Tool rooms and small grinding shops need to check pins, punches and short shafts for run-out as they come off the grinder. They need a bench concentricity tester, turned by hand, that spins a part about its own outside diameter while dial indicators read its other surfaces. Many parts have no centre holes, and their ground surfaces must not be marked.

The operator loads about 200 parts a shift, using one thumb to open the hold-down. Two indicators work together. One, on an adjustable support, reaches the top, side or end of the part, and is freed and locked with one hand while the other steadies the indicator. The second is set along the part's axis to suit its length. The bench stands near grinders, so expect abrasive dust and oil mist. The tester is carried between benches.

The maker is a precision machine shop working from bar and plate. It has no money for casting patterns or dies, and one fitter assembles everything. Some customers order longer or shorter versions.

| Need | Target or limit |
|---|---|
| Yearly volume | 400 |
| Works cost | €450 at most |
| Part diameter | 4 to 22 mm |
| Part length, steel | 40 to 140 mm |
| Error added by the tester | 0.002 mm at most |
| Thumb force to open | 25 N at most |
| Travel of second indicator | 100 mm at least |
| Fine setting, each indicator | 4 mm at least |
| Load on adjustable support, any position | 4 N |
| Mass | 5 kg at most |
| Bench area, without adjustable support | 330 x 150 mm at most |
| First indicator's mount | 6 or 8 mm stem, or 60° dovetail |
| Second indicator's mount | 8 mm stem |
| Adjustable support's mount | M8 x 1.25 thread, to interchange with customers' own |

## Design

**What the readings and the hands demand**

The 0.002 mm limit governs whatever carries the part. The 4 N load governs the support and the tester's weight: at 280 mm of reach it makes 1.1 N·m. I also take 100 N on lever and crank as rough handling.

**Turning a part about its own skin**

1. *Two rollers carry the part.* Centres need centre holes. A fixed 90° vee is cheapest, but the part rubs on two lines that wear and collect grit. Two 22 mm rollers, 30 mm long and 1 mm apart, form a rolling vee. They are 100Cr6 bearing steel, hardened and ground.

2. *The rollers get ball bearings; the crank gets bushes.* A plain bush with 0.05 mm clearance would swamp a 0.002 mm reading. Each roller therefore runs in two flanged 8 x 12 x 3.5 mm class P4 bearings, one at each end of the 46 mm headstock. A wave washer preloads them with 25 N. The drive shaft can live with that 0.05 mm, so it runs in cheap sintered bushes.

3. *Two toothed belts drive both rollers.* With one driven roller, the part would have to drag the other round. Rollers geared directly together turn opposite ways, and an idler adds tooth ripple. Two MXL belts run side by side from one shaft to equal 30-tooth pulleys, giving 1:1 in the same direction. One roller pulley design serves both places, turned end for end. The shaft sits 1 mm off centre in an eccentric. Starting from the side, 0.3 mm of tightening shifts it only 0.05 mm sideways, so both belts tighten almost alike.

4. *A felt pad wipes the rollers.* It stands 1.4 mm up into them at its corners. The rollers' bearings are shielded, but shields don't seal: life in abrasive dust and oil mist isn't shown, and needs a running test in both.

**Holding 4 mm and 22 mm with the same thumb**

5. *A sliding yoke sets the height and a short lever clamps.* From 4 to 22 mm, the part's top rises 21.7 mm. A lever alone, with its wheel 30 mm from the pivot, would swing 42°. That would move the wheel 2 mm off the vee and change the spring force by 64 N. Instead the yoke slides 26.5 mm on the headstock, guided by a pin, and the lever lifts the wheel only 6.8 mm.

6. *The spring is sized for the thumb.* Its rate is 81,500 x 1.2⁴ / (8 x 6.3³ x 11) = 7.7 N/mm. Compressed 7 mm it gives 54 N, which is 54 x 11.5/30 = 21 N at the wheel.

7. *The wheel is a bought 623 bearing.* It rolls with the part, and at 10 mm diameter it clears the rollers by 1.4 mm on a 4 mm part. A worn one is pressed off its axle and replaced. That wheel, rollers and stop pin leave ground surfaces unmarked has yet to be tried, at full preload.

8. *A 2.5 mm pin stops the part creeping endways.* It slides in an arm on a height-adjustable post. For thin parts it sinks into a groove in the headstock, and the arm's block into a well that leaves 1.7 mm of metal to the roller bores.

**Following the part's free end**

9. *The second indicator rides on stock shafting.* A ground dovetail would need fitting by hand, against the cost limit. Two bushed rods jam unless they are closely parallel. So the carriage has bushes on one 8 mm rod and merely leans on a 10 mm rod, held by two magnets behind a hard strip. It can swing back about 59° until a third rod catches it. A ball plunger takes up the bush play and brakes the carriage. A longer version needs only a longer base and rods.

10. *A rocker gives fine height.* An M3 screw 20 mm from the pivot moves the stem, 23 mm from it, by 0.58 mm per turn. A spring removes backlash.

**Three joints, one free hand**

11. *One knob locks the whole support.* Three separate locks would need a hand at each joint. Here a draw bolt and sleeve with 40° ramps push a rod along each tube, jamming the ball at its far end, and also squeeze the elbow's friction washer. The ramps are too steep to lock themselves, and a 32 N spring parts them.

12. *The grip is estimated at 3 N·m on the knob.* Bolt pull is about 3/(0.2 x 0.008) = 1,900 N. The elbow then holds 0.15 x 1,900 x 10.5 mm = 3 N·m against 0.7 N·m from the load. After friction on the ramps and in the bores, about 1,500 N reaches each ball. Its seat alone gives 0.1 x 1,500 x 6 mm = 0.9 N·m, and its socket adds at least as much, against 1.5 N·m with the support's own weight. Studs, sockets, seats and ramps are 42CrMo4.

**Weight where it steadies**

13. *The base is steel and the headstock aluminium.* The 250 x 92 x 14 mm steel base weighs about 2.4 kg. With the support stretched out over the side away from the lever, tipping starts near (40 N x 43 mm − 3.6 N x 39 mm) / 204 mm = 7.7 N, leaving out the foot arms, whose weight helps. An aluminium base would bring that to about 4.4 N, too close to the 4 N load. A steel headstock would add 1.1 kg and take the tester to 5.7 kg.

14. *Two feet stand under the lever's tail.* With all four feet under the base, about 49 N on the tail would tip the tester, and I count on 100 N there. The two feet on that side therefore sit 80 mm from the base's centre line, on 20 x 6 mm steel arms sunk flush into its underside. All 100 N on one arm, 34 mm beyond the base, gives 3,400 N·mm / 120 mm³ = 28 MPa. The arms also help when the support stretches out over this side: tipping starts near (40 N x 88 mm − 3.6 N x 61 mm) / 226 mm = 14.6 N, against 5 N with the feet under the base.

15. *The crank handle is steel.* At 100 N its 3.9 mm thread relief sees 1,750 N·mm / 5.7 mm³ = 305 MPa, above the yield of 6061 but below the 400 MPa or so of 11SMnPb30, if the bar is cold-drawn.

**Making 400 a year without dies**

- Base, foot arms, headstock, end plate, yoke, lever, stop arm, carriage, rocker and holder: milled from plate or bar. Inside corners are rounded for the cutter. Roller and rod bores are reamed in one set-up.
- Rollers: turned, hardened, then head and journal ground in one holding, which needs a relief at the shoulder. For the 0.002 mm limit, the heads must then be finish-ground while running in their own bearings.
- Rods: cut from ground, chromed shafting, chamfered, and tapped at one end.
- Pulleys: cut from toothed bar. Loose flanges guide the belts, so no groove is machined.
- Tubes, hubs and lobed knob: turned, milled and anodised red.
- Studs, sockets, bolt and sleeve: turned and milled. Studs, bolt and sleeve are hardened; sockets are chromed.
- Flanges and keyed washer: laser-cut sheet.
- Aluminium is anodised with threads and close fits masked. Most plain steel is blackened.

**Bought**

Ball and needle bearings, bushes, wave washers, belts, magnets, ball plunger, feet, dowels, standard screws and most thumb screws.

**Order of assembly**

1. Clamp the rods in the headstock. Fit rollers and bearings, then screw the headstock and foot arms to the base, and fit the feet.
2. Add thrust washers, wave washers and roller pulleys. Pushing each pulley flush with its shaft sets the preload.
3. Fit the eccentric with its bushes and shaft, then flanges, drive pulleys and belts. Tension, lock, and add the handwheel.
4. Fit the wiper, the yoke with its lever and wheel, and the length stop.
5. Slide on the finished carriage, then fix the end plate to rods and base.
6. Build each arm on its ball stud, since the ball enters its socket from behind. Screw the lower stud into the base with a 4 mm key from below and tighten its jam nut. Join the two arms at the elbow and add the holder.
7. Check with a master pin.

**Check against the brief**

| Target | Verdict |
|---|---|
| 400 a year | Not shown: it needs no castings or dies, but machine hours and the one fitter's hours per tester must be worked out |
| €450 | Not costed; stock rods, bushes on the crank and the bearing used as a wheel serve it. Parts, P4 bearings and labour must be priced before release |
| Diameter 4–22 mm | Met; takes 3.5 to 25 mm |
| Length 40–140 mm | Met: the wheel gives 258 N·mm against 177 N·mm from a 22 mm part's 110 mm overhang |
| 0.002 mm | Not assured: class P4 alone allows 0.0025 mm of inner-ring run-out, and the rollers add theirs. The rollers must be finish-ground while running in their own bearings, then tested |
| 200 parts a shift | Wear to be tested |
| Thumb 25 N | Met: up to 14 N at the tip; about 22 N with full preload and the thumb mid-hollow |
| Travel 100 mm | Met: 115 mm |
| Fine setting 4 mm | Met: 12 mm on the carriage, 5.9 mm at the holder's stem |
| 4 N on the support | To be tested; tipping estimated at 7.7 N |
| 5 kg | Met: 4.6 kg |
| 330 x 150 mm | Met: about 296 x 136 mm in use, over crank, foot arms and the carriage's fine screw at the far end of travel |
| Indicator mounts | Met; a split bush adapts the holder to 6 mm |
| M8 x 1.25 | Met |

**Trade-offs I accept**

- The longest 22 mm part leaves only about 0.7 N for a probe pressing down at its free end. Stiffer indicators must read nearer the rollers or from the side. Full preload raises the 0.7 N to about 1.3 N; this stays open until the buyer says how hard the indicators press. If harder, the lever spring must be stronger, and the thumb may then have to press nearer the tip to stay within 25 N.
- The carriage's upright stem stands beyond the part's free end and comes no nearer than 36 mm to the rollers. The other indicator covers that zone.
- The carriage has no lock, and its rod bends up to about 0.003 mm per newton at mid-span. Zero the indicator at each station.
- Only screws locate the headstock, and the push rods can be fitted the wrong way round. The fitter must check both.
- The length stop must be lifted, by up to 10 mm, before it swings aside.

design.py (build123d, millimetres) builds the pieces and their assembly, and ends with product, the parts list, where each made piece names the folder of its shop programs. Part 1 of 2:

FILE: design.py
"""Roller-type bench concentricity tester with a sliding indicator carriage and a single-knob indicator arm."""
from functools import cache
from math import acos, asin, atan2, cos, degrees, hypot, pi, radians, sin, sqrt, tan

from build123d import *


AL, STEEL, TOUGH, SHAFT = "aluminium 6061-T6", "free-cutting steel 11SMnPb30", "alloy steel 42CrMo4", "steel C45"
ROD, ROLLER, STAINLESS, BRASS, POM = "hardened shaft steel", "bearing steel 100Cr6", "stainless steel 303", "brass C360", "acetal (POM)"
HARD_AL, MILD, SHEET, STRIP = "aluminium 7075-T6", "mild steel S235", "steel DC01", "stainless spring steel 301"
PITCH = {3: 0.5, 4: 0.7, 5: 0.8, 6: 1, 8: 1.25, 10: 1, 14: 1}  # M10 and M14 are fine threads
RUN, TIGHT, FLOAT, EDGE, KNURL = 0.03, 0.02, 0.1, 0.5, 0.25  # running play, press fit, end play, chamfer, depth of a knurl

# Frame; heights count from the top of the base
BASE_L, BASE_W, BASE_T, BASE_R, BASE_BEVEL = 250, 92, 14, 5, 4
FOOT_D, FOOT_H, FOOT_X, FOOT_Y = 20, 12, 106, 35
FOOT_OUT, FOOT_ARM_L, FOOT_ARM_T = 80, 64, 6  # arms put the near feet under the lever's tail
HEAD_X, HEAD_L, HEAD_W, HEAD_H, HEAD_BEVEL = 68.5, 46, 69, 77, 2.5
PLATE_X, PLATE_T, PLATE_H, PLATE_BEVEL = -118, 11, 33, 4.5
HEAD_BOLTS = [(x, y) for x in (20, 38) for y in (-17, 17)]
PLATE_BOLTS = [(PLATE_T / 2, y) for y in (-8, 8)]
BOLT_SINK, FOOT_SEAT, ROD_SEAT, ROD_BORE = 5.5, 3.4, 5, 13
ROD_D, REST_D, ROD_L = 8, 10, 193  # stock h6 shafting, ground and chromed
NEAR_Y, GUIDE_Y, ROD_Z, REST_Y, REST_Z = -19.5, 5, 26.5, 18.5, 12.5
RODS = [(ROD_D, NEAR_Y, ROD_Z), (ROD_D, GUIDE_Y, ROD_Z), (REST_D, REST_Y, REST_Z)]

# Rollers and drive
ROLLER_D, ROLLER_L, ROLLER_SPAN, VEE_Y, ROLLER_Z = 22, 30, 23, 14, 69
SHAFT_D, FLAT, RELIEF = 8, 0.5, (7.4, 1.1)
RACE_D, RACE_W, RACE_LIP, ABUT_D, ABUT_L = 12, 3.5, (13.6, 0.8), 9.5, 1  # standard flanged bearing MF128, and the shoulder for its inner ring
WASHER_D, WASHER_T, WAVE = 18, 1.5, (8.2, 14, 0.15, 0.6)  # wave washer: bore, outside, sheet, working height
BUSH_BORE, BUSH_D, BUSH_OVER, BUSH_L = 8.02, 12, 0.04, 10  # standard sintered bush, sized to F7 as it is pressed in
ECCENTRIC, ECCENTRIC_D, ECCENTRIC_L, ECCENTRIC_RIM, ECCENTRIC_LOCK = 1, 18, 22, (28, 2.5), 5
BELT_PITCH, BELT_TEETH, BELT_W, BELT_T, BELT_CORD = 2.032, 64, 3.2, 0.6, 0.254  # standard MXL timing belt
TEETH, TOOTH_DEEP, PULLEY_L, GRUB_AT = 30, 0.65, 9, 2.3
TRACK, FLANGE_D, FLANGE_T = 3.5, 23, 0.5  # each belt runs between two flanges on the drive shaft
PULLEY_R = TEETH * BELT_PITCH / (2 * pi) - BELT_CORD
BELT_SPAN = (BELT_TEETH - TEETH) * BELT_PITCH / 2
BELT_LEAN = degrees(asin(ROLLER_SPAN / 2 / BELT_SPAN))
DRIVE_Z = ROLLER_Z - BELT_SPAN * cos(radians(BELT_LEAN))
ROLLER_YS = (VEE_Y - ROLLER_SPAN / 2, VEE_Y + ROLLER_SPAN / 2)
ROLLER_AT, PULLEY_AT = RACE_LIP[1] + ABUT_L, RACE_LIP[1] + WASHER_T + WAVE[3]
JOURNAL_L, WHEEL_AT = ROLLER_AT + HEAD_L + PULLEY_AT + PULLEY_L, PULLEY_AT + 2 * TRACK + 3 * FLANGE_T
WHEEL_D, WHEEL_T, WHEEL_HUB_D, WHEEL_HUB_L = 47, 9, 21, 8
CRANK_R, CRANK_D, CRANK_L, CRANK_POSE = 19, 8.5, 17.5, 225
WIPER_L, WIPER_W, WIPER_LEG, WIPER_Z, WIPER_ARM, WIPER_FOOT = 32, 14, 8.5, 40, (8.5, 17.5), 4.5
FELT_W, FELT_Z = 10, (10.5, 21.5)  # the rollers press 1.4 into its corners

# Yoke and lever, from the lever's pivot
PIVOT_Y, PIVOT_Z, PIVOT_D = -16, 86.5, 4
FORK_X, FORK_Y, FORK_TOP, FORK_FLOOR, FORK_UNDER, FORK_LEDGE = (-17, 2.5), (-18.5, 6.5), 7.5, -17, -23, -7.5
YOKE_T, YOKE_FOOT, YOKE_DOWN, YOKE_UP = 4.5, -80, 1.5, 25
LOCK_Z, LOCK_D, LOCK_L = 49.5, 19, 11
KEY_Y, KEY_Z, KEY_D, KEY_OUT = -29.5, 60, 3, 2.3
LEVER_X, LEVER_T, AXLE_Y, AXLE_Z, NOSE_R, NOSE_TOP = -7.5, 10, VEE_Y - PIVOT_Y, -4.5, 4.5, 3.5
RIDGE, BROW, SCOOP, TIP, TIP_UNDER = (2.5, 10.5), (-36.5, 7.5), (-47, -1.2), (-62.5, 1.3), (-64, -5.5)
BELLY, WAIST, ARCH, HEEL, TOE = (-54, -6.2), (-43, -3.5), (-30, -4), (-19.5, -13), (1.5, -20)
CATCH_Y, CATCH_FOOT = -3, -26.5  # the toe shuts square against this step in the fork's floor
LEVER_OPEN = degrees(asin(-FORK_FLOOR / hypot(*HEEL)) - atan2(-HEEL[1], -HEEL[0]))
SPRING_Y, SPRING_D, SPRING_Z, POCKET_TOP, CUP_T, CUP_DEEP = -11.5, 7.5, (-21.5, 0.5), 4.5, 1, 1.5
PRELOAD_L, PRELOAD_SHANK, SMALL_THUMB, LARGE_THUMB, PIN_THUMB = 10, (4, 4), (12, 7.5), (16, 9.5), (10, 6.5)
AXLE_D, AXLE_L, AXLE_X, BEARING = 4, 25, -17, (3, 10, 4)
AXLE_SEAT, AXLE_RELIEF = BEARING[0] + TIGHT / 4, (2.7, 0.5)  # ground to m5 for the standard 623 bearing

# Length stop
POST_X, POST_Y, POST_D, POST_H, POST_LOCK = 23, -10, 10, 4, 7
POST_L, GROOVE_W, GROOVE_DEEP = 22, 7, 4.3  # for thin parts the post sinks, and the pin lies in a groove in line with the vee
STOP_W, STOP_T, STOP_BLOCK, STOP_DROP = 8, 3.5, 7.6, 5.4
WELL_L, WELL_W, WELL_DEEP = 15, 8.2, 5.8  # takes the stop arm's block, midway between the bearing seats
PIN_D, PIN_L, PIN_OUT, PIN_Z = 2.5, 45, 12.5, -1.6

# Carriage, from its rod; rocker, from its pin
CARRIAGE_POSE, CARRIAGE_X, CARRIAGE_W, CARRIAGE_FOOT, SHOULDER, CHEEK_X, CHEEK_TOP = -47.5, (-16, 12.5), 18, -19.5, 29, -6.5, 45
MAGNET, MAGNET_SPAN, WEAR_PLATE, NOTCH_Z = (8, 4), 15, (25, 10, 0.5), -7.5
PLUNGER_L, PLUNGER_BALL, PLUNGER_OUT = 15, 3.5, 0.5  # pressed in by half its stroke
CARRIAGE_MID, NOTCH_Y = sum(CARRIAGE_X) / 2, REST_Y - GUIDE_Y - REST_D / 2 - WEAR_PLATE[2]
MAGNETS = [(CARRIAGE_MID + side * MAGNET_SPAN / 2, NOTCH_Y, REST_Z - ROD_Z) for side in (-1, 1)]
HEEL_R, ROD_SPAN = hypot(CARRIAGE_W / 2, CARRIAGE_FOOT), GUIDE_Y - NEAR_Y
TILT = degrees(acos(CARRIAGE_W / 2 / HEEL_R) - acos((HEEL_R**2 + ROD_SPAN**2 - ROD_D**2 / 4) / (2 * HEEL_R * ROD_SPAN)))  # until its heel meets the near rod
ROCKER_Z, ROCKER_T, ROCKER_TOP, ROCKER_UNDER, ROCKER_X, LEG_X, LEG_Z = 39.5, 8, 6, -5.5, (-30, 12), (-23, -17), (-23.5, -12.5)
RETURN_X, RETURN_D, RETURN_SEATS = 7.5, 5, (6, 2)
ROCKER_LIFT = degrees(asin((ROCKER_Z - SHOULDER) / hypot(ROCKER_X[1], ROCKER_UNDER)) - atan2(-ROCKER_UNDER, ROCKER_X[1]))  # until its tail meets the fork's floor
FINE_Z, SWIVEL_AT, SWIVEL_D, SWIVEL_L, STEM_D, STEM_AT = -20, (-23, -1), 15.5, 14.5, 8, 5.5
NUT_D, NUT_BODY, NUT_L, STEM_HEAD, STEM_GAP = 16, 14.5, 12.5, (12.5, 6), 2
KEYED_T, KEYED_FLATS = 1, 4  # the washer turns with the swivel, so that the nut can't be wound loose

# Arm, from the centres of its balls
STUD_X, STUD_Y, STUD_Z, STUD_NUT = -23.5, -33.5, 17, (17, 7)
STUD_TIP, STUD_HEX, STUD_PILOT = STUD_Z + BASE_T - 2, (4.05, 4), (4.2, 5.5)  # socket for a standard 4 mm hex key, and its pilot hole: across, deep
BALL_D, NECK_D, MOUTH_D, MOUTH_Z, SLOT_W = 12, 6, 10.2, -4, 7.5
LOWER_SOCKET, UPPER_SOCKET = (19.5, 26), (17.5, 17.5)
COLLAR_D, COLLAR_L, COLLAR_FLATS, TUBE_D, TUBE_L = 17, 7, 15, 13, 57.5
SPIGOT_L, TUBE_END, PUSH_D = 7, 11.5, 6  # sleeve threads, stronger than the thin walls behind them
HUB_W, HUB_T, HUB_L, HUB_BORE, FRICTION = 25.5, 15, 21, 18, (24, 3)
RAMP, RAMP_D, RAMP_R, RAMP_END, PROUD = 40, HUB_BORE - 0.15, 8, 4, 2  # greased, and too steep to lock itself
SEAT_Z, SEAT_D, RELEASE_D = (4.5, 9.5), 11.9, 11.5
THRUST, KNOB_D, KNOB_BOSS, KNOB_Z, LOBES, FLUTE = (21, 4), 47, 22, (15, 23.5, 28), 7, (30.5, 11.5)
GUTTER, LEDGE = (14, 5, 4.5), (14.5, 6, 1.5)  # rings under the knob: middle radius, width, depth
LOWER_L, UPPER_L = (socket[1] + COLLAR_L + TUBE_L + HUB_L for socket in (LOWER_SOCKET, UPPER_SOCKET))
SHOULDER_POSE, ELBOW_POSE, WRIST_POSE, KNOB_POSE, SLOT_POSE = (6.5, 7.3, 8.5), 54.5, (-16, 96.5, 62.5), -11, 50

# Indicator holder, from the face that its stud bears on
HOLDER_AT, HOLDER_W, HOLDER_L, BODY_BACK, TONGUE = 17.5, 12, 56, 4.5, (2, 6, 30)
HINGE_AT, HINGE_D, TRIM_Z, TAIL = (-1.5, 22), 3, 4.5, [(10.5, 14), (9, 0.5), (5.8, 0.5), (5.8, 9)]
SHOULDER_ARC = [(BODY_BACK, 8), (1, 13.5), (-HOLDER_W / 2, 15.5)]
BIAS_Z, BIAS_D, BIAS_X, FORK_BACK = 27, 4, (-4.5, 4.5), 3.5
RELIEF_Z, PINCH_Z, GRIP_Z, SLIT, DOVETAIL = 36.5, 42, 48.5, 1.5, (6.5, 2)
PINCH_D, PINCH_L, PINCH_BOSS = 18.5, 10.5, (9, 4)

X, Y, Z = Vector(1, 0, 0), Vector(0, 1, 0), Vector(0, 0, 1)
ON, CUT = (Align.CENTER, Align.CENTER, Align.MIN), Mode.SUBTRACT
THREADS = []


def piece(make):
    """Builds a piece once, and keeps the list of its threads with it."""
    @cache
    def build(*sizes):
        THREADS.clear()
        part = make(*sizes)
        part.threads = list(THREADS)
        return part
    return build


def block(x, y, z, mode=Mode.ADD):
    with Locations((sum(x) / 2, sum(y) / 2, sum(z) / 2)):
        Box(x[1] - x[0], y[1] - y[0], z[1] - z[0], mode=mode)


def barrel(d, z0, z1, low=0, high=0):
    """A round step on the z axis, with a chamfer at its low and high end."""
    r = d / 2
    with BuildSketch(Plane.XZ) as section:
        Polygon(*dict.fromkeys([(0, z0), (r - low, z0), (r, z0 + low), (r, z1 - high), (r - high, z1), (0, z1)]), align=None)
    revolve(section.sketch, Axis.Z)


def hole(d, depth, way, *mouths):
    with Locations(*[Plane(mouth, z_dir=way) for mouth in mouths]):
        Cylinder(d / 2, depth, align=ON, mode=CUT)


def note_thread(male, d, start, end):
    THREADS.append({"male": male, "d": d, "pitch": PITCH[d], "from": list(start), "to": list(end)})


def tapped(d, depth, way, *mouths, blind=True):
    hole(d, depth, way, *mouths)
    if blind:
        hole(d - round(PITCH[d] - 0.01, 1), depth + 3 * PITCH[d], way, *mouths)
    for mouth in mouths:
        note_thread(False, d, mouth, Vector(mouth) + way * depth)


def stud(d, root, tip, relief=True):
    """An outside thread on the z axis, with a relief at its root and a chamfer at its tip."""
    lead, neck = 0.7 * PITCH[d], relief * max(1.1, 2 * PITCH[d])
    start = root + (neck if tip > root else -neck)
    barrel(d - 2 * lead, *sorted((root, tip)))
    barrel(d, start, tip, high=lead) if tip > root else barrel(d, tip, start, low=lead)
    note_thread(True, d, (0, 0, start), (0, 0, tip))


def knurl(d, z0, z1):
    with BuildSketch(Plane.XY.offset(z0)) as grooves:  # straight grooves, also for a diamond knurl
        with PolarLocations(d / 2, 4 * round(d * 0.6)):
            RegularPolygon(KNURL, 4)
    extrude(grooves.sketch, z1 - z0, mode=CUT)


def flats(across, z0, z1):
    for side in (-1, 1):
        block(sorted((side * across / 2, side * across)), (-across, across), (z0, z1), CUT)


def hex_socket(across, top, depth):
    with BuildSketch(Plane.XY.offset(top)) as socket:
        RegularPolygon(across / 2, 6, major_radius=False)
    extrude(socket.sketch, -depth, mode=CUT)


def drive_flat(z0, z1):
    block((SHAFT_D / 2 - FLAT, SHAFT_D), (-SHAFT_D, SHAFT_D), (z0, z1), CUT)


def drive_bore(play, length):
    """A hole that is keyed to the drive shaft's flat."""
    with BuildSketch() as bore:
        Circle((SHAFT_D - RUN + play) / 2)
        split(bisect_by=Plane.YZ.offset(SHAFT_D / 2 - FLAT + play / 2), keep=Keep.BOTTOM)
    extrude(bore.sketch, length, mode=CUT)


def toothed(length):
    barrel(2 * PULLEY_R, 0, length)
    with BuildSketch() as gaps:
        with PolarLocations(PULLEY_R - TOOTH_DEEP, TEETH):
            Polygon((0, -0.4), (1, -0.75), (1, 0.75), (0, 0.4), align=None)
    extrude(gaps.sketch, length, mode=CUT)


def thumb_head(d, height, z=0):
    """A collar, a waist that flares, and a knurled rim."""
    collar, top = z + 0.2 * height, z + height
    rim = top - d / 5
    barrel(0.6 * d, z, collar, low=0.3)
    barrel(d, rim, top, 0.3, 0.3)
    knurl(d, rim, top)
    with BuildSketch(Plane.XZ) as waist:
        with BuildLine():
            Polyline((0.3 * d, collar), (0, collar), (0, rim), (0.35 * d, rim))
            ThreePointArc((0.3 * d, collar), (0.23 * d, (collar + rim) / 2), (0.35 * d, rim))
        make_face()
    revolve(waist.sketch, Axis.Z)


def ramp():
    with Locations(Pos(RAMP_R, 0, 0) * Rot(0, -RAMP, 0)):
        Box(HUB_BORE, HUB_BORE, 2 * RAMP_END / cos(radians(RAMP)) + 1, align=(Align.MIN, Align.CENTER, Align.CENTER), mode=CUT)


# ---- Frame

@piece
def make_base():
    with BuildPart() as base:
        with BuildSketch():
            RectangleRounded(BASE_L, BASE_W, BASE_R)
        extrude(amount=-BASE_T)
        chamfer(base.edges().group_by(Axis.Z)[-1], BASE_BEVEL)
        bolts = [(x0 + x, y, -BASE_T) for x0, places in ((HEAD_X, HEAD_BOLTS), (PLATE_X, PLATE_BOLTS)) for x, y in places]
        hole(5.5, BASE_T, Z, *bolts)
        hole(10, BOLT_SINK, Z, *bolts)
        tapped(4, 8, Z, *[(x, FOOT_Y, -BASE_T) for x in (-FOOT_X, FOOT_X)])
        with BuildSketch(Plane.XY.offset(-BASE_T)):  # slots that sink the foot arms flush and keep them square
            with Locations(*[(x, (FOOT_ARM_L - FOOT_D) / 2 - FOOT_OUT) for x in (-FOOT_X, FOOT_X)]):
                RectangleRounded(FOOT_D + FLOAT, FOOT_ARM_L + FLOAT, BASE_R)
        extrude(amount=FOOT_ARM_T, mode=CUT)
        tapped(4, 4.5, Z, *[(x, -FOOT_Y, FOOT_ARM_T - BASE_T) for x in (-FOOT_X, FOOT_X)])
        tapped(8, BASE_T, Z, (STUD_X, STUD_Y, -BASE_T), blind=False)  # M8 x 1.25, as on indicator stands
    return base.part


@piece
def make_foot_arm():
    with BuildPart() as foot_arm:  # from the centre of its foot
        with BuildSketch():
            with Locations((0, (FOOT_ARM_L - FOOT_D) / 2)):
                RectangleRounded(FOOT_D, FOOT_ARM_L, BASE_R)
        extrude(amount=FOOT_ARM_T)
        tapped(4, FOOT_ARM_T, Z, (0, 0, 0), blind=False)
        hole(4.5, FOOT_ARM_T, Z, (0, FOOT_OUT - FOOT_Y, 0))
    return foot_arm.part


@piece
def make_headstock():
    with BuildPart() as head:
        block((0, HEAD_L), (-HEAD_W / 2, HEAD_W / 2), (0, HEAD_H))
        chamfer(head.edges().filter_by(Axis.X).group_by(Axis.Z)[-1].sort_by(Axis.Y)[-1], HEAD_BEVEL)
        block((0, HEAD_L), (VEE_Y - GROOVE_W / 2, VEE_Y + GROOVE_W / 2), (HEAD_H - GROOVE_DEEP, HEAD_H), CUT)
        with BuildSketch(Plane.XY.offset(HEAD_H)):
            with Locations((POST_X, VEE_Y)):
                RectangleRounded(WELL_L, WELL_W, 3.2)
        extrude(amount=-WELL_DEEP, mode=CUT)
        hole(RACE_D - TIGHT / 2, HEAD_L, X, *[(0, y, ROLLER_Z) for y in ROLLER_YS])  # a light fit, M7, for thin rings
        hole(ECCENTRIC_D, ECCENTRIC_L + 3, -X, (HEAD_L, VEE_Y + ECCENTRIC, DRIVE_Z))
        for d, y, z in RODS:
            hole(d + RUN, ROD_BORE, X, (0, y, z))
            tapped(6, z, Z, (ROD_BORE / 2, y, 0), blind=False)  # a set screw clamps each rod
        tapped(8, 16, X, (0, NEAR_Y, LOCK_Z))
        tapped(4, 9, X, (0, VEE_Y, WIPER_Z))
        hole(KEY_D - TIGHT, 8 - KEY_OUT, X, (0, KEY_Y, KEY_Z))
        hole(POST_D, POST_L + POST_H + 1, -Z, (POST_X, POST_Y, HEAD_H))
        tapped(6, HEAD_W / 2 + POST_Y - 1.5, Y, (POST_X, -HEAD_W / 2, HEAD_H - POST_LOCK), blind=False)
        tapped(6, HEAD_W / 2 - VEE_Y - ECCENTRIC_D / 2, -Y, (HEAD_L - ECCENTRIC_LOCK, HEAD_W / 2, DRIVE_Z), blind=False)  # locks the eccentric
        tapped(5, 13, Z, *[(x, y, 0) for x, y in HEAD_BOLTS])
    return head.part


@piece
def make_end_plate():
    with BuildPart() as plate:
        block((0, PLATE_T), (-HEAD_W / 2, HEAD_W / 2), (0, PLATE_H))
        chamfer(plate.edges().filter_by(Axis.X).group_by(Axis.Z)[-1], PLATE_BEVEL)
        for d, y, z in RODS:
            hole(d + RUN, ROD_SEAT, -X, (PLATE_T, y, z))
            hole(4.5, PLATE_T, X, (0, y, z))
        tapped(5, 13, Z, *[(x, y, 0) for x, y in PLATE_BOLTS])
    return plate.part


@piece
def make_rod(d):
    with BuildPart() as rod:
        barrel(d, 0, ROD_L, EDGE, EDGE)
        tapped(4, 8, Z, (0, 0, 0))
    return rod.part


# ---- Rollers and drive

@piece
def make_roller():
    with BuildPart() as roller:
        barrel(ROLLER_D, -ROLLER_L, 0, EDGE, EDGE)
        barrel(ABUT_D, 0, ABUT_L)
        barrel(RELIEF[0], ABUT_L, ABUT_L + RELIEF[1])  # grinding relief
        barrel(SHAFT_D, ABUT_L + RELIEF[1], JOURNAL_L, high=EDGE)  # ground to suit the bearings: tight in the front one, sliding in the rear one
        drive_flat(JOURNAL_L - PULLEY_L + EDGE, JOURNAL_L)
    return roller.part


@piece
def make_thrust_washer():
    with BuildPart() as washer:  # passes the preload to the inner ring only, and keeps dust off the bearing
        barrel(ABUT_D, 0, WASHER_T)
        barrel(WASHER_D, 0.5, WASHER_T)
        hole(SHAFT_D + FLOAT, WASHER_T, Z, (0, 0, 0))
    return washer.part


@piece
def make_eccentric():
    rim, rim_t = ECCENTRIC_RIM
    with BuildPart() as eccentric:  # carries the drive shaft; turned by its rim, it tightens both belts
        barrel(ECCENTRIC_D - RUN, -ECCENTRIC_L, 0, low=EDGE)
        barrel(rim, 0, rim_t, 0.3, 0.3)
        knurl(rim, 0, rim_t)
        hole(BUSH_D, ECCENTRIC_L + rim_t, -Z, (0, -ECCENTRIC, rim_t))
    return eccentric.part


@piece
def make_drive_shaft():
    neck, end = -ECCENTRIC_L - FLOAT, WHEEL_AT + WHEEL_HUB_L + WHEEL_T
    with BuildPart() as shaft:
        barrel(BUSH_D - 1, neck - 2, neck, low=EDGE)
        barrel(SHAFT_D - RUN, neck, end, high=EDGE)
        drive_flat(PULLEY_AT, end)
    return shaft.part

@piece
def make_pulley():
    with BuildPart() as pulley:
        toothed(PULLEY_L)
        hole(SHAFT_D + TIGHT, PULLEY_L, Z, (0, 0, 0))
        tapped(3, PULLEY_R - 2, -X, (PULLEY_R, 0, PULLEY_L - GRUB_AT), blind=False)  # beside the belt's track
    return pulley.part


@piece
def make_drive_pulley():
    with BuildPart() as pulley:
        toothed(TRACK)
        drive_bore(2 * RUN, TRACK)
    return pulley.part


@piece
def make_flange():
    with BuildPart() as flange:
        barrel(FLANGE_D, 0, FLANGE_T)
        drive_bore(2 * FLOAT + RUN, FLANGE_T)
    return flange.part


@piece
def make_handwheel():
    with BuildPart() as wheel:
        barrel(WHEEL_HUB_D, 0, WHEEL_HUB_L, low=EDGE)
        barrel(WHEEL_D, WHEEL_HUB_L, WHEEL_HUB_L + WHEEL_T, EDGE, EDGE)
        hole(SHAFT_D, WHEEL_HUB_L + WHEEL_T, Z, (0, 0, 0))
        tapped(4, WHEEL_HUB_D / 2 - 2, -X, (WHEEL_HUB_D / 2, 0, WHEEL_HUB_L / 2), blind=False)
        tapped(5, WHEEL_T, -Z, (CRANK_R, 0, WHEEL_HUB_L + WHEEL_T), blind=False)
    return wheel.part


@piece
def make_crank_handle():
    with BuildPart() as handle:
        barrel(CRANK_D, 0, CRANK_L, high=0.8)
        stud(5, 0, 0.5 - WHEEL_T)
    return handle.part

@piece
def make_wiper():
    with BuildPart() as wiper:
        block((-WIPER_LEG, 0), (-WIPER_W / 2, WIPER_W / 2), (-WIPER_FOOT, WIPER_ARM[1]))
        block((-WIPER_L, 0), (-WIPER_W / 2, WIPER_W / 2), WIPER_ARM)
        block((-WIPER_L, 0), (-FELT_W / 2, FELT_W / 2), FELT_Z, CUT)
        hole(4.5, WIPER_LEG, -X, (0, 0, 0))
    return wiper.part


@piece
def make_felt():
    with BuildPart() as felt:
        block((0, ROLLER_L), (0, FELT_Z[1] - FELT_Z[0]), (0, FELT_W))
    return felt.part


# ---- Hold-down and length stop

@piece
def make_yoke():
    slot_y, slot_top, key_z = NEAR_Y - PIVOT_Y, LOCK_Z - PIVOT_Z + YOKE_DOWN, KEY_Z - PIVOT_Z
    with BuildPart() as yoke:
        block((-YOKE_T, 0), FORK_Y, (YOKE_FOOT, FORK_UNDER))
        block((FORK_X[0], 0), FORK_Y, (FORK_UNDER, FORK_LEDGE))
        block(FORK_X, FORK_Y, (FORK_LEDGE, FORK_TOP))
        chamfer(yoke.edges().filter_by(Axis.X).group_by(Axis.Z)[-1].sort_by(Axis.Y)[0], 1.5)
        block((LEVER_X - (LEVER_T + FLOAT) / 2, LEVER_X + (LEVER_T + FLOAT) / 2), FORK_Y, (FORK_FLOOR, FORK_TOP), CUT)
        with BuildSketch(Plane.XZ.offset(-CATCH_Y)):  # room for the lever's toe
            with Locations((LEVER_X, CATCH_FOOT / 2)):
                RectangleRounded(LEVER_T + FLOAT, -CATCH_FOOT, 3.2)
        extrude(amount=CATCH_Y - FORK_Y[1], mode=CUT)
        with BuildSketch(Plane.YZ):  # passes the clamp knob and the near rod
            SlotCenterPoint((slot_y, YOKE_FOOT), (slot_y, slot_top), ROD_D + 0.2)
        extrude(amount=-YOKE_T, mode=CUT)
        with BuildSketch(Plane.YZ):  # the key pin runs here and stops the yoke at both ends
            with Locations((KEY_Y - PIVOT_Y, key_z + (YOKE_DOWN - YOKE_UP) / 2)):
                SlotCenterToCenter(YOKE_DOWN + YOKE_UP, KEY_D + FLOAT, rotation=90)
        extrude(amount=-KEY_OUT - 0.3, mode=CUT)
        hole(PIVOT_D - TIGHT, FORK_X[1] - FORK_X[0], X, (FORK_X[0], 0, 0))
        hole(SPRING_D + 0.6, FORK_FLOOR - SPRING_Z[0], -Z, (LEVER_X, SPRING_Y, FORK_FLOOR))
    return yoke.part


@piece
def make_yoke_knob():
    with BuildPart() as knob:
        barrel(LOCK_D, 0, LOCK_L, EDGE, EDGE)
        knurl(LOCK_D, 0, LOCK_L)
        stud(8, 0, -YOKE_T - 13)
    return knob.part


@piece
def make_lever():
    nose, throat, instep = AXLE_Y + NOSE_R, (TOE[0] + 2.5, AXLE_Z + 0.5), (CATCH_Y, HEEL[1])
    with BuildPart() as lever:
        with BuildSketch(Plane.YZ) as side:
            with BuildLine():
                Polyline((nose, AXLE_Z), (nose, NOSE_TOP), (AXLE_Y - 6, NOSE_TOP), RIDGE, BROW)
                ThreePointArc(BROW, SCOOP, TIP)
                Line(TIP, TIP_UNDER)
                ThreePointArc(TIP_UNDER, BELLY, WAIST)
                ThreePointArc(WAIST, ARCH, HEEL)
                Polyline(HEEL, instep, (CATCH_Y, TOE[1]), TOE, throat, (AXLE_Y, throat[1]), (nose, AXLE_Z))
            make_face()
            with Locations((AXLE_Y, AXLE_Z)):
                Circle(NOSE_R)
            fillet([side.vertices().sort_by_distance(corner)[0] for corner in (instep, throat, (AXLE_Y - NOSE_R, throat[1]))], 3.5)
        extrude(amount=LEVER_T / 2, both=True)
        with BuildSketch(Plane.XY.offset(POCKET_TOP)):  # room for the spring as the lever swings
            with Locations((0, SPRING_Y - 1.5)):
                SlotCenterToCenter(3, SPRING_D + 0.6, rotation=90)
        extrude(amount=FORK_FLOOR - POCKET_TOP, mode=CUT)
        hole(PIVOT_D + RUN, LEVER_T, X, (-LEVER_T / 2, 0, 0))
        hole(AXLE_D + FLOAT, LEVER_T, X, (-LEVER_T / 2, AXLE_Y, AXLE_Z))
        tapped(3, RIDGE[1] - POCKET_TOP, -Z, (0, SPRING_Y, RIDGE[1]), blind=False)
        tapped(3, NOSE_TOP - AXLE_Z - 1, -Z, (0, AXLE_Y, NOSE_TOP), blind=False)
    return lever.part


@piece
def make_spring_cap():
    with BuildPart() as cap:
        barrel(SPRING_D - 2.7, -3, 0, low=EDGE)
        barrel(SPRING_D, 0, CUP_T + CUP_DEEP)
        hole(3.2, CUP_DEEP, Z, (0, 0, CUP_T))
    return cap.part


@piece
def make_preload_screw():
    with BuildPart() as screw:  # its plain shank lands on the lever before the spring is overloaded
        thumb_head(*SMALL_THUMB, PRELOAD_SHANK[1])
        barrel(PRELOAD_SHANK[0], 0, PRELOAD_SHANK[1])
        stud(3, 0, -PRELOAD_L)
    return screw.part


@piece
def make_axle():
    with BuildPart() as axle:  # the wheel is pressed on up to the shoulder, and is pressed off when it is worn
        barrel(AXLE_SEAT, -BEARING[2], -AXLE_RELIEF[1], low=0.3)
        barrel(AXLE_RELIEF[0], -AXLE_RELIEF[1], 0)  # grinding relief
        barrel(AXLE_D, 0, AXLE_L, high=0.3)
    return axle.part


@piece
def make_stop_post():
    with BuildPart() as post:
        barrel(POST_D - RUN, -POST_L, POST_H, EDGE, 0.3)
        tapped(4, 10, -Z, (0, 0, POST_H))
    return post.part


@piece
def make_stop_arm():
    reach = VEE_Y - POST_Y
    with BuildPart() as arm:
        block((-STOP_W / 2, STOP_W / 2), (-POST_D / 2, reach), (0, STOP_T))
        block((-STOP_W / 2, STOP_W / 2), (reach - STOP_BLOCK / 2, reach + STOP_BLOCK / 2), (-STOP_DROP, STOP_T))
        hole(4.2, STOP_T, Z, (0, 0, 0))
        hole(PIN_D + FLOAT, STOP_W, X, (-STOP_W / 2, reach, PIN_Z))
        tapped(3, STOP_T + STOP_DROP, -Z, (0, reach, STOP_T), blind=False)
    return arm.part


@piece
def make_stop_pin():
    with BuildPart() as pin:
        barrel(PIN_D, 0, PIN_L, EDGE, 0.3)
    return pin.part


# ---- Carriage

@piece
def make_carriage():
    with BuildPart() as carriage:
        block(CARRIAGE_X, (-CARRIAGE_W / 2, CARRIAGE_W / 2), (CARRIAGE_FOOT, SHOULDER))
        block((CHEEK_X, CARRIAGE_X[1]), (-CARRIAGE_W / 2, CARRIAGE_W / 2), (SHOULDER, CHEEK_TOP))
        fillet(carriage.edges().filter_by(Axis.Y).sort_by_distance((CHEEK_X, 0, SHOULDER))[0], 3.5)
        block(CARRIAGE_X, (-(ROCKER_T + FLOAT) / 2, (ROCKER_T + FLOAT) / 2), (SHOULDER, CHEEK_TOP), CUT)
        block(CARRIAGE_X, (NOTCH_Y, CARRIAGE_W), (CARRIAGE_FOOT, NOTCH_Z), CUT)
        hole(BUSH_D, CARRIAGE_X[1] - CARRIAGE_X[0], X, (CARRIAGE_X[0], 0, 0))
        hole(PIVOT_D - TIGHT, CARRIAGE_W, Y, (0, -CARRIAGE_W / 2, ROCKER_Z))
        hole(RETURN_D + 0.5, RETURN_SEATS[0], -Z, (RETURN_X, 0, SHOULDER))
        hole(MAGNET[0] + FLOAT, MAGNET[1] + FLOAT, -Y, *MAGNETS)
        tapped(6, -CARRIAGE_FOOT, Z, (CARRIAGE_MID, 0, CARRIAGE_FOOT), blind=False)  # the plunger draws both bushes down on the rod, and brakes them
    return carriage.part


@piece
def make_wear_plate():
    with BuildPart() as plate:  # hard strip that covers the magnets and slides on the rest rod
        with BuildSketch():
            RectangleRounded(*WEAR_PLATE[:2], 1)
        extrude(amount=WEAR_PLATE[2])
    return plate.part


@piece
def make_rocker():
    crook = (LEG_X[1], ROCKER_UNDER)
    with BuildPart() as rocker:
        with BuildSketch(Plane.XZ) as side:
            Polygon((ROCKER_X[1], ROCKER_UNDER), (ROCKER_X[1], ROCKER_TOP), (ROCKER_X[0], ROCKER_TOP), (ROCKER_X[0], ROCKER_TOP - 3.5),
                    (LEG_X[0], LEG_Z[1]), (LEG_X[0], LEG_Z[0]), (LEG_X[1], LEG_Z[0]), crook, align=None)
            fillet(side.vertices().sort_by_distance(crook)[0], 6.5)
            fillet(side.vertices().sort_by_distance((LEG_X[0], LEG_Z[1]))[0], 6.5)
        extrude(amount=ROCKER_T / 2, both=True)
        hole(PIVOT_D + RUN, ROCKER_T, Y, (0, -ROCKER_T / 2, 0))
        hole(5.2, ROCKER_T, Y, (SWIVEL_AT[0], -ROCKER_T / 2, SWIVEL_AT[1]))
        hole(RETURN_D + 0.5, RETURN_SEATS[1], Z, (RETURN_X, 0, ROCKER_UNDER))
        tapped(3, LEG_X[1] - LEG_X[0], X, (LEG_X[0], 0, FINE_Z), blind=False)
    return rocker.part


@piece
def make_swivel():
    tip = 0.5 - ROCKER_T - KEYED_T - NUT_L
    with BuildPart() as swivel:
        barrel(SWIVEL_D, 0, SWIVEL_L, high=1)
        barrel(5, 1 - ROCKER_T, 0)
        stud(5, 1 - ROCKER_T, tip, relief=False)
        flats(KEYED_FLATS, tip, 0.5 - ROCKER_T)
        hole(STEM_D, SWIVEL_D, Y, (0, -SWIVEL_D / 2, STEM_AT))  # for the upright standard 8 mm stem of a lever indicator
        tapped(4, SWIVEL_L - STEM_AT - 2, -Z, (0, 0, SWIVEL_L), blind=False)
    return swivel.part


@piece
def make_swivel_washer():
    with BuildPart() as washer:
        barrel(NUT_BODY, 0, KEYED_T)
        with BuildSketch():
            Circle(5.2 / 2)
            Rectangle(KEYED_FLATS + 2 * FLOAT, NUT_BODY, mode=Mode.INTERSECT)
        extrude(amount=KEYED_T, mode=CUT)
    return washer.part


@piece
def make_swivel_nut():
    with BuildPart() as nut:
        barrel(NUT_BODY, 0, NUT_L - 4.5, low=EDGE)
        barrel(NUT_D, NUT_L - 4.5, NUT_L, 0.75, EDGE)
        knurl(NUT_D, NUT_L - 4.5, NUT_L)
        tapped(5, NUT_L, -Z, (0, 0, NUT_L), blind=False)
        hole(6.8, 1.5, -Z, (0, 0, NUT_L))
    return nut.part


@piece
def make_stem_screw():
    with BuildPart() as screw:
        barrel(STEM_HEAD[0], 0, STEM_HEAD[1], EDGE, EDGE)
        knurl(STEM_HEAD[0], 0, STEM_HEAD[1])
        stud(4, 0, STEM_AT + STEM_D / 2 - SWIVEL_L - STEM_GAP)
    return screw.part


# ---- Arm

def ball_and_neck(length):
    with BuildSketch(Plane.XZ) as section:
        Circle(BALL_D / 2)
        Rectangle(NECK_D, length, align=(Align.CENTER, Align.MIN))
        split(bisect_by=Plane.YZ)
        fillet(section.vertices().sort_by_distance((NECK_D / 2, sqrt(BALL_D**2 - NECK_D**2) / 2))[0], 1.5)
    revolve(section.sketch, Axis.Z)


@piece
def make_base_stud():
    with BuildPart() as base_stud:
        ball_and_neck(STUD_Z - STUD_NUT[1])
        stud(8, STUD_Z - STUD_NUT[1], STUD_TIP, relief=False)
        hole(*STUD_PILOT, -Z, (0, 0, STUD_TIP))
        hex_socket(STUD_HEX[0], STUD_TIP, STUD_HEX[1])  # a key from under the base turns the stud, and holds it against its jam nut
    return base_stud.part


@piece
def make_stud_nut():
    with BuildPart() as nut:  # jam nut: locks the stud in the base's thread
        barrel(STUD_NUT[0], 0, STUD_NUT[1], EDGE, EDGE)
        flats(COLLAR_FLATS, STUD_NUT[1] / 2, STUD_NUT[1])
        tapped(8, STUD_NUT[1], -Z, (0, 0, STUD_NUT[1]), blind=False)
    return nut.part


@piece
def make_wrist_stud():
    with BuildPart() as wrist_stud:
        ball_and_neck(HOLDER_AT - 6)
        barrel(MOUTH_D - 0.2, HOLDER_AT - 6, HOLDER_AT, EDGE, EDGE)
        flats(8, HOLDER_AT - 4, HOLDER_AT)
        stud(6, HOLDER_AT, HOLDER_AT + 9)
    return wrist_stud.part


@piece
def make_socket(d, top):
    with BuildPart() as socket:
        with BuildSketch(Plane.XZ) as section:
            Polygon((0, MOUTH_Z), (d / 2, MOUTH_Z), (COLLAR_D / 2, top - 0.3), (COLLAR_D / 2 - 0.3, top), (0, top), align=None)
            fillet(section.vertices().sort_by(Axis.X)[-1], 2)
        revolve(axis=Axis.Z)
        Sphere(BALL_D / 2 + 0.01, mode=CUT)
        hole(BALL_D + 0.02, top, Z, (0, 0, 0))
        hole(MOUTH_D, -MOUTH_Z, -Z, (0, 0, 0))
        tapped(14, SPIGOT_L + 1.5, -Z, (0, 0, top))  # ends short of the slot, where the wall is loaded most
        with BuildSketch(Plane.YZ):  # lets the stud swing a quarter turn
            SlotCenterPoint((0, MOUTH_Z), (0, 0.5), SLOT_W)
        extrude(amount=d, both=True, mode=CUT)
    return socket.part


@piece
def make_collar():
    with BuildPart() as collar:
        barrel(COLLAR_D, 0, COLLAR_L, 0.3, 1)
        stud(14, 0, -SPIGOT_L)
        flats(COLLAR_FLATS, COLLAR_L / 2, COLLAR_L)
        tapped(10, COLLAR_L + SPIGOT_L, -Z, (0, 0, COLLAR_L), blind=False)
    return collar.part


@piece
def make_tube():
    with BuildPart() as tube:
        barrel(TUBE_D, 0, TUBE_L, 0.3, 0.3)
        stud(10, 0, -TUBE_END)
        stud(10, TUBE_L, TUBE_L + TUBE_END)
        hole(PUSH_D + 0.2, TUBE_L + 2 * TUBE_END, Z, (0, 0, -TUBE_END))
    return tube.part


@piece
def make_hub():
    with BuildPart() as hub:
        with BuildSketch(Plane.XZ):
            Circle(HUB_W / 2)
            Rectangle(HUB_W, HUB_L, align=(Align.CENTER, Align.MAX))
        extrude(amount=HUB_T / 2, both=True)
        with Locations((0, 0, -HUB_L)):
            Cone(HUB_T / 2 - 0.3, HUB_T / 2 - 0.3 + 2 * HUB_L, 2 * HUB_L, align=ON, mode=Mode.INTERSECT)
        hole(HUB_BORE, HUB_T, Y, (0, -HUB_T / 2, 0))
        tapped(10, HUB_L - 6, Z, (0, 0, -HUB_L), blind=False)
    return hub.part


@piece
def make_ball_seat():
    apex = BALL_D / 2 / cos(radians(30))
    with BuildPart() as seat:
        barrel(SEAT_D, *SEAT_Z, EDGE, EDGE)
        with Locations((0, 0, SEAT_Z[0])):
            Cone((apex - SEAT_Z[0]) * tan(radians(60)), 0, apex - SEAT_Z[0], align=ON, mode=CUT)
    return seat.part


def push_length(arm):
    return arm - RAMP_R - SEAT_Z[1]


@piece
def make_push_rod(arm):
    with BuildPart() as rod:
        barrel(PUSH_D, 0, push_length(arm) + PUSH_D)
        split(bisect_by=Plane(Pos(0, 0, push_length(arm)) * Rot(RAMP, 0, 0)), keep=Keep.BOTTOM)
    return rod.part


@piece
def make_draw_bolt():
    sleeve_end = 1.5 * HUB_T + FRICTION[1] + PROUD
    with BuildPart() as bolt:
        barrel(RAMP_D, -HUB_T / 2 - PROUD, RAMP_END, high=EDGE)
        fillet(bolt.edges().filter_by(GeomType.CIRCLE).sort_by(Axis.Z)[0], 1.2)
        barrel(8, RAMP_END, sleeve_end)
        fillet(bolt.edges().filter_by(GeomType.CIRCLE).sort_by_distance((0, 0, RAMP_END))[0], EDGE)
        ramp()
        stud(8, sleeve_end, sleeve_end + THRUST[1] + 12.5, relief=False)
    return bolt.part


@piece
def make_ramp_sleeve():
    with BuildPart() as sleeve:
        barrel(RAMP_D, -HUB_T / 2 - PROUD, RAMP_END, EDGE, EDGE)
        ramp()
        hole(8.2, HUB_T, -Z, (0, 0, RAMP_END))
    return sleeve.part


@piece
def make_ring(bore, d, length, edge=0):
    with BuildPart() as ring:
        barrel(d, 0, length, edge, edge)
        hole(bore, length, Z, (0, 0, 0))
    return ring.part


@piece
def make_star_knob():
    under, rim, crown = KNOB_Z
    with BuildPart() as knob:
        with BuildSketch(Plane.XZ):
            with BuildLine():
                Polyline((0, crown), (0, 0), (KNOB_BOSS / 2 - 1, 0), (KNOB_BOSS / 2, 1), (KNOB_BOSS / 2, under), (KNOB_D / 2 - 5, under),
                         (KNOB_D / 2, under + 1.5), (KNOB_D / 2, rim))
                TangentArc((0, crown), (KNOB_D / 2, rim), tangent=(1, 0))
            make_face()
        revolve(axis=Axis.Z)
        with BuildSketch(Plane.XZ):
            with Locations((GUTTER[0], under)):
                SlotOverall(2 * GUTTER[2], GUTTER[1], rotation=90)
            with Locations((LEDGE[0], under)):
                Rectangle(LEDGE[1], 2 * LEDGE[2])
        revolve(axis=Axis.Z, mode=CUT)
        with BuildSketch() as star:
            Circle(KNOB_D / 2 - 0.2)
            with PolarLocations(FLUTE[0], LOBES):
                Circle(FLUTE[1], mode=CUT)
            fillet(star.vertices(), 3.5)
        extrude(amount=crown, mode=Mode.INTERSECT)
        tapped(8, 17, Z, (0, 0, 0))
    return knob.part


# ---- Indicator holder

@piece
def make_holder_body():
    half, (back, width, end) = HOLDER_W / 2, TONGUE
    with BuildPart() as body:
        with BuildSketch(Plane.XZ) as shoulder:
            with BuildLine():
                Polyline(SHOULDER_ARC[2], (-half, 0), (BODY_BACK, 0), SHOULDER_ARC[0])
                ThreePointArc(*SHOULDER_ARC)
            make_face()
        extrude(amount=half, both=True)
        with BuildSketch(Plane.XZ) as tongue:
            add(shoulder.sketch_local)
            with Locations((-half, 0)):
                Rectangle(half + back, end, align=Align.MIN)
            fillet(tongue.vertices().sort_by_distance(SHOULDER_ARC[1])[0], 3.5)
        extrude(amount=width / 2, both=True)
        tapped(6, 10.5, Z, (0, 0, 0))
        hole(HINGE_D + RUN, width, Y, (HINGE_AT[0], -width / 2, HINGE_AT[1]))
        hole(BIAS_D + 0.4, back - BIAS_X[0], -X, (back, 0, BIAS_Z))
    return body.part

@piece
def make_holder_clamp():
    half, (root, deep) = HOLDER_W / 2, DOVETAIL
    with BuildPart() as clamp:
        with BuildSketch(Plane.XZ) as side:
            with BuildLine():
                Polyline((-half, 18), (-half, HOLDER_L), (half, HOLDER_L), (half, BIAS_Z), *TAIL)
                ThreePointArc(TAIL[-1], (1.5, 15.5), (-half, 18))
            make_face()
            fillet([side.vertices().sort_by_distance(corner)[0] for corner in ((half, BIAS_Z), TAIL[0])], 10)
        extrude(amount=half, both=True)
        with BuildSketch(Plane.YZ.offset(FORK_BACK)):
            RectangleRounded(TONGUE[1] + FLOAT, 2 * (TONGUE[2] + 2), 2.1)
        extrude(amount=-HOLDER_W, mode=CUT)
        with BuildSketch(Plane.YZ):  # relief and slit let the jaws close
            with Locations((0, RELIEF_Z)):
                SlotOverall(HOLDER_W - 3, 4.2)
                Rectangle(SLIT, HOLDER_L, align=(Align.CENTER, Align.MIN))
            with Locations((0, HOLDER_L - deep)):  # 60 degree dovetail of lever indicators
                Trapezoid(root, deep, 60, align=(Align.CENTER, Align.MIN))
        extrude(amount=half, both=True, mode=CUT)
        hole(STEM_D, HOLDER_W, X, (-half, 0, GRIP_Z))  # for the standard 8 mm indicator stem
        hole(HINGE_D - TIGHT, HOLDER_W, Y, (HINGE_AT[0], -half, HINGE_AT[1]))
        hole(BIAS_D + 0.4, BIAS_X[1] - FORK_BACK, X, (FORK_BACK, 0, BIAS_Z))
        hole(4.5, half, -Y, (0, half, PINCH_Z))
        tapped(4, half, Y, (0, -half, PINCH_Z), blind=False)
        tapped(3, TAIL[0][0] - TAIL[-1][0], X, (TAIL[-1][0], 0, TRIM_Z), blind=False)
    return clamp.part


@piece
def make_clamp_knob():
    top = PINCH_BOSS[1] + PINCH_L
    with BuildPart() as knob:
        barrel(PINCH_BOSS[0], 0, PINCH_BOSS[1], low=EDGE)
        barrel(PINCH_D, PINCH_BOSS[1], top, 1, EDGE)
        knurl(PINCH_D, PINCH_BOSS[1], top)
        hole(PINCH_D - 3.5, PINCH_L - 3, -Z, (0, 0, top))
        stud(4, 0, -HOLDER_W)
    return knob.part


@piece
def make_stem_bush():
    with BuildPart() as bush:  # takes the standard 6 mm stem
        barrel(STEM_D, 0, HOLDER_W, 0.2, 0.2)
        hole(6, HOLDER_W, Z, (0, 0, 0))
        block((0, STEM_D), (-SLIT / 2, SLIT / 2), (0, HOLDER_W), CUT)
    return bush.part


# ---- Bought parts

@piece
def make_cap_screw(d, length):
    with BuildPart() as screw:
        barrel(1.5 * d + 1, 0, d, high=d / 10)
        barrel(d, -length, 0, low=0.6 * PITCH[d])
        hex_socket(d - 1, d, 0.55 * d)
    return screw.part

@piece
def make_button_screw():
    with BuildPart() as screw:
        barrel(7.6, 0, 2.2, high=1.7)
        barrel(4, -12, 0, low=0.4)
        hex_socket(2.5, 2.2, 1.4)
    return screw.part


@piece
def make_set_screw(d, length):
    with BuildPart() as screw:
        barrel(d, -length, 0, low=0.7 * PITCH[d])
        hex_socket(d / 2, 0, 0.4 * length)
    return screw.part


@piece
def make_thumb_screw(d, length, head, height):
    with BuildPart() as screw:
        thumb_head(head, height)
        barrel(d, -length, 0, low=0.6 * PITCH[d])
        note_thread(True, d, (0, 0, 0), (0, 0, -length))
    return screw.part


@piece
def make_dowel(d, length):
    with BuildPart() as dowel:
        barrel(d, 0, length, d / 10, d / 10)
    return dowel.part


@piece
def make_foot():
    with BuildPart() as foot:
        Cone(FOOT_D / 2 - 1.5, FOOT_D / 2, FOOT_H, align=ON)
        fillet(foot.edges().group_by(Axis.Z)[0], 1.3)
        hole(4.3, FOOT_H, Z, (0, 0, 0))
        hole(9, FOOT_H - FOOT_SEAT, Z, (0, 0, 0))
    return foot.part


@piece
def make_belt():
    with BuildPart() as belt:  # drawn without its teeth
        with BuildSketch():
            with Locations((BELT_SPAN / 2, 0)):
                SlotCenterToCenter(BELT_SPAN, 2 * (PULLEY_R + BELT_T))
                SlotCenterToCenter(BELT_SPAN, 2 * PULLEY_R, mode=CUT)
        extrude(amount=BELT_W)
    return belt.part


@piece
def make_outer_ring():
    with BuildPart() as ring:  # with its balls and shields
        barrel(RACE_D, RACE_LIP[1] - RACE_W, 0, low=0.15)
        barrel(RACE_LIP[0], 0, RACE_LIP[1])
        hole(ABUT_D + 2 * FLOAT, RACE_W, -Z, (0, 0, RACE_LIP[1]))
    return ring.part


@piece
def make_wave_washer():
    bore, d, sheet, high = WAVE
    angles = [radians(a) for a in range(0, 360, 10)]
    rims = [Edge.make_spline([(r * cos(a), r * sin(a), (high - sheet) / 2 * (1 + cos(3 * a))) for a in angles], periodic=True) for r in (bore / 2, d / 2)]
    with BuildPart() as washer:
        extrude(Face.make_surface_from_curves(*rims), amount=sheet, dir=Z)
    return washer.part


@piece
def make_magnet():
    with BuildPart() as magnet:
        barrel(MAGNET[0], 0, MAGNET[1], 0.2, 0.2)
    return magnet.part


@piece
def make_plunger():
    with BuildPart() as plunger:
        barrel(6, -PLUNGER_L, 0, EDGE, EDGE)
        hex_socket(3, 0, 2.4)
        hole(PLUNGER_BALL + FLOAT, 0.6 * PLUNGER_L, Z, (0, 0, -PLUNGER_L))
        note_thread(True, 6, (0, 0, 0), (0, 0, -PLUNGER_L))
    return plunger.part


@piece
def make_plunger_ball():
    with BuildPart() as ball:
        Sphere(PLUNGER_BALL / 2)
    return ball.part


@piece
def make_thrust_bearing():
    with BuildPart() as bearing:  # cage and both washers as one
        barrel(THRUST[0] - 1.5, 0, THRUST[1])
        for z in (0, THRUST[1] - 1):
            barrel(THRUST[0], z, z + 1)
        hole(8.15, THRUST[1], Z, (0, 0, 0))
    return bearing.part


# Coil springs: wire, outside diameter, active coils, free length, fitted length
LEVER_SPRING = (1.2, SPRING_D, 11, 29, SPRING_Z[1] - SPRING_Z[0])
ROCKER_SPRING = (0.7, RETURN_D, 7, 16, ROCKER_Z + ROCKER_UNDER - SHOULDER + sum(RETURN_SEATS))
HOLDER_SPRING = (0.8, BIAS_D, 6, 11, BIAS_X[1] - BIAS_X[0])
RELEASE_SPRING = (1.2, RELEASE_D, 3, 15, HUB_T + FRICTION[1] - 2 * RAMP_END)


def make_spring(wire, d, coils, free, fitted):
    return make_ring(d - 2 * wire, d, fitted)


def along(way, *at):
    """Lays a piece's z along a direction."""
    return Pos(*at) * {"x": Rot(0, 90, 0), "-x": Rot(0, -90, 0), "y": Rot(-90, 0, 0), "-y": Rot(90, 0, 0), "-z": Rot(180, 0, 0)}[way]


if __name__ == "__main__":
    bed = Pos(0, 0, FOOT_H + BASE_T)
    head, plate = bed * Pos(HEAD_X, 0, 0), bed * Pos(PLATE_X, 0, 0)
    feet = [Pos(x, y, 0) for x in (-FOOT_X, FOOT_X) for y in (-FOOT_OUT, FOOT_Y)]
    foot_arms = [Pos(x, -FOOT_OUT, FOOT_H) for x in (-FOOT_X, FOOT_X)]
    bolts = [on * along("-z", x, y, BOLT_SINK - BASE_T) for on, places in ((head, HEAD_BOLTS), (plate, PLATE_BOLTS)) for x, y in places]
    rods = [plate * along("x", PLATE_T - ROD_SEAT, y, z) for _, y, z in RODS]
    spindles = [head * along("x", HEAD_L, y, ROLLER_Z) * Rot(0, 0, 180) for y in ROLLER_YS]
    drive = head * along("x", HEAD_L, VEE_Y, DRIVE_Z) * Rot(0, 0, CRANK_POSE + 90)
    races = [shaft * end for shaft in spindles for end in (along("-z", 0, 0, -HEAD_L), Pos())]
    pulleys = [spindles[0] * Pos(0, 0, PULLEY_AT), spindles[1] * along("-z", 0, 0, PULLEY_AT + PULLEY_L)]
    flanges = [PULLEY_AT + n * (TRACK + FLANGE_T) for n in range(3)]
    tracks = [z + FLANGE_T for z in flanges[:2]]
    wheel = drive * Pos(0, 0, WHEEL_AT)
    belts = [head * along("x", HEAD_L + z + (TRACK - BELT_W) / 2, VEE_Y, DRIVE_Z) * Rot(0, 0, 180 + lean) for z, lean in zip(tracks, (BELT_LEAN, -BELT_LEAN))]
    eccentric = head * Pos(HEAD_L, VEE_Y + ECCENTRIC, DRIVE_Z)
    wiper = head * Pos(0, VEE_Y, WIPER_Z)
    yoke = head * Pos(0, PIVOT_Y, PIVOT_Z)
    lever = yoke * Pos(LEVER_X, 0, 0)
    axle = yoke * along("x", AXLE_X, AXLE_Y, AXLE_Z)
    post = head * Pos(POST_X, POST_Y, HEAD_H)
    stop = post * Pos(0, 0, POST_H)
    stop_pin = stop * along("x", -PIN_OUT, VEE_Y - POST_Y, PIN_Z)
    carriage = bed * Pos(CARRIAGE_POSE, GUIDE_Y, ROD_Z)
    plunger = carriage * Pos(CARRIAGE_MID, 0, -ROD_D / 2)
    rocker = carriage * Pos(0, 0, ROCKER_Z)
    swivel = rocker * along("y", SWIVEL_AT[0], ROCKER_T / 2, SWIVEL_AT[1])
    fine = rocker * along("-x", CARRIAGE_X[0] - 20, 0, FINE_Z)
    ball = bed * Pos(STUD_X, STUD_Y, STUD_Z)
    lower = ball * Rot(*SHOULDER_POSE)
    elbow = lower * Pos(0, 0, LOWER_L)
    upper_hub = elbow * Pos(0, HUB_T + FRICTION[1], 0) * Rot(0, ELBOW_POSE, 0) * Rot(180, 0, 0)
    upper = upper_hub * Pos(0, 0, -UPPER_L)
    bolt, sleeve = (hub * along("y") * Rot(0, 0, 90) for hub in (elbow, upper_hub))
    thrust = bolt * Pos(0, 0, 1.5 * HUB_T + FRICTION[1] + PROUD)
    wrist = upper * Rot(180, 0, WRIST_POSE[0]) * Rot(0, WRIST_POSE[1], WRIST_POSE[2])
    holder = wrist * Pos(0, 0, HOLDER_AT)
    trim = holder * along("x", BODY_BACK + 8, 0, TRIM_Z)
    arms = [(lower, LOWER_SOCKET[1]), (upper, UPPER_SOCKET[1])]
    bush, flat = make_ring(BUSH_BORE, BUSH_D + BUSH_OVER, BUSH_L, 0.4), SHAFT_D / 2 - FLAT

    assembly = Compound(children=[
        bed * make_base(),  # Base-1
        *[foot * make_foot() for foot in feet],  # Foot
        *[foot * along("-z", 0, 0, FOOT_H - FOOT_SEAT) * make_cap_screw(4, 8) for foot in feet],  # Foot screw
        *[place * make_foot_arm() for place in foot_arms],  # Foot arm
        *[place * along("-z", 0, FOOT_OUT - FOOT_Y, 0) * make_cap_screw(4, 10) for place in foot_arms],  # Foot arm screw
        head * make_headstock(),  # Headstock-1
        plate * make_end_plate(),  # End plate-1
        *[place * make_cap_screw(5, 20) for place in bolts],  # Base screw
        *[place * make_rod(ROD_D) for place in rods[:2]],  # Guide rod
        rods[2] * make_rod(REST_D),  # Rest rod-1
        *[plate * along("-x", 0, y, z) * make_button_screw() for _, y, z in RODS],  # Rod screw
        *[head * along("-z", ROD_BORE / 2, y, z - d / 2 - 6) * make_set_screw(6, 6) for d, y, z in RODS],  # Rod set screw
        eccentric * along("x") * make_eccentric(),  # Eccentric-1
        eccentric * along("y", -ECCENTRIC_LOCK, (ECCENTRIC_D - RUN) / 2 + 8, 0) * make_set_screw(6, 8),  # Eccentric screw-1
        *[drive * Pos(0, 0, z) * bush for z in (-ECCENTRIC_L, PULLEY_AT - FLOAT - BUSH_L)],  # Bush
        *[carriage * along("x", x, 0, 0) * bush for x in (CARRIAGE_X[0], CARRIAGE_X[1] - BUSH_L)],  # Bush
        *[shaft * Pos(0, 0, -HEAD_L - ROLLER_AT) * make_roller() for shaft in spindles],  # Roller
        *[place * Pos(0, 0, RACE_LIP[1] - RACE_W) * make_ring(SHAFT_D, ABUT_D + FLOAT, RACE_W) for place in races],  # Bearing inner ring
        *[place * make_outer_ring() for place in races],  # Bearing outer ring
        *[shaft * Pos(0, 0, RACE_LIP[1]) * make_thrust_washer() for shaft in spindles],  # Thrust washer

        *[shaft * Pos(0, 0, RACE_LIP[1] + WASHER_T) * make_wave_washer() for shaft in spindles],  # Wave washer
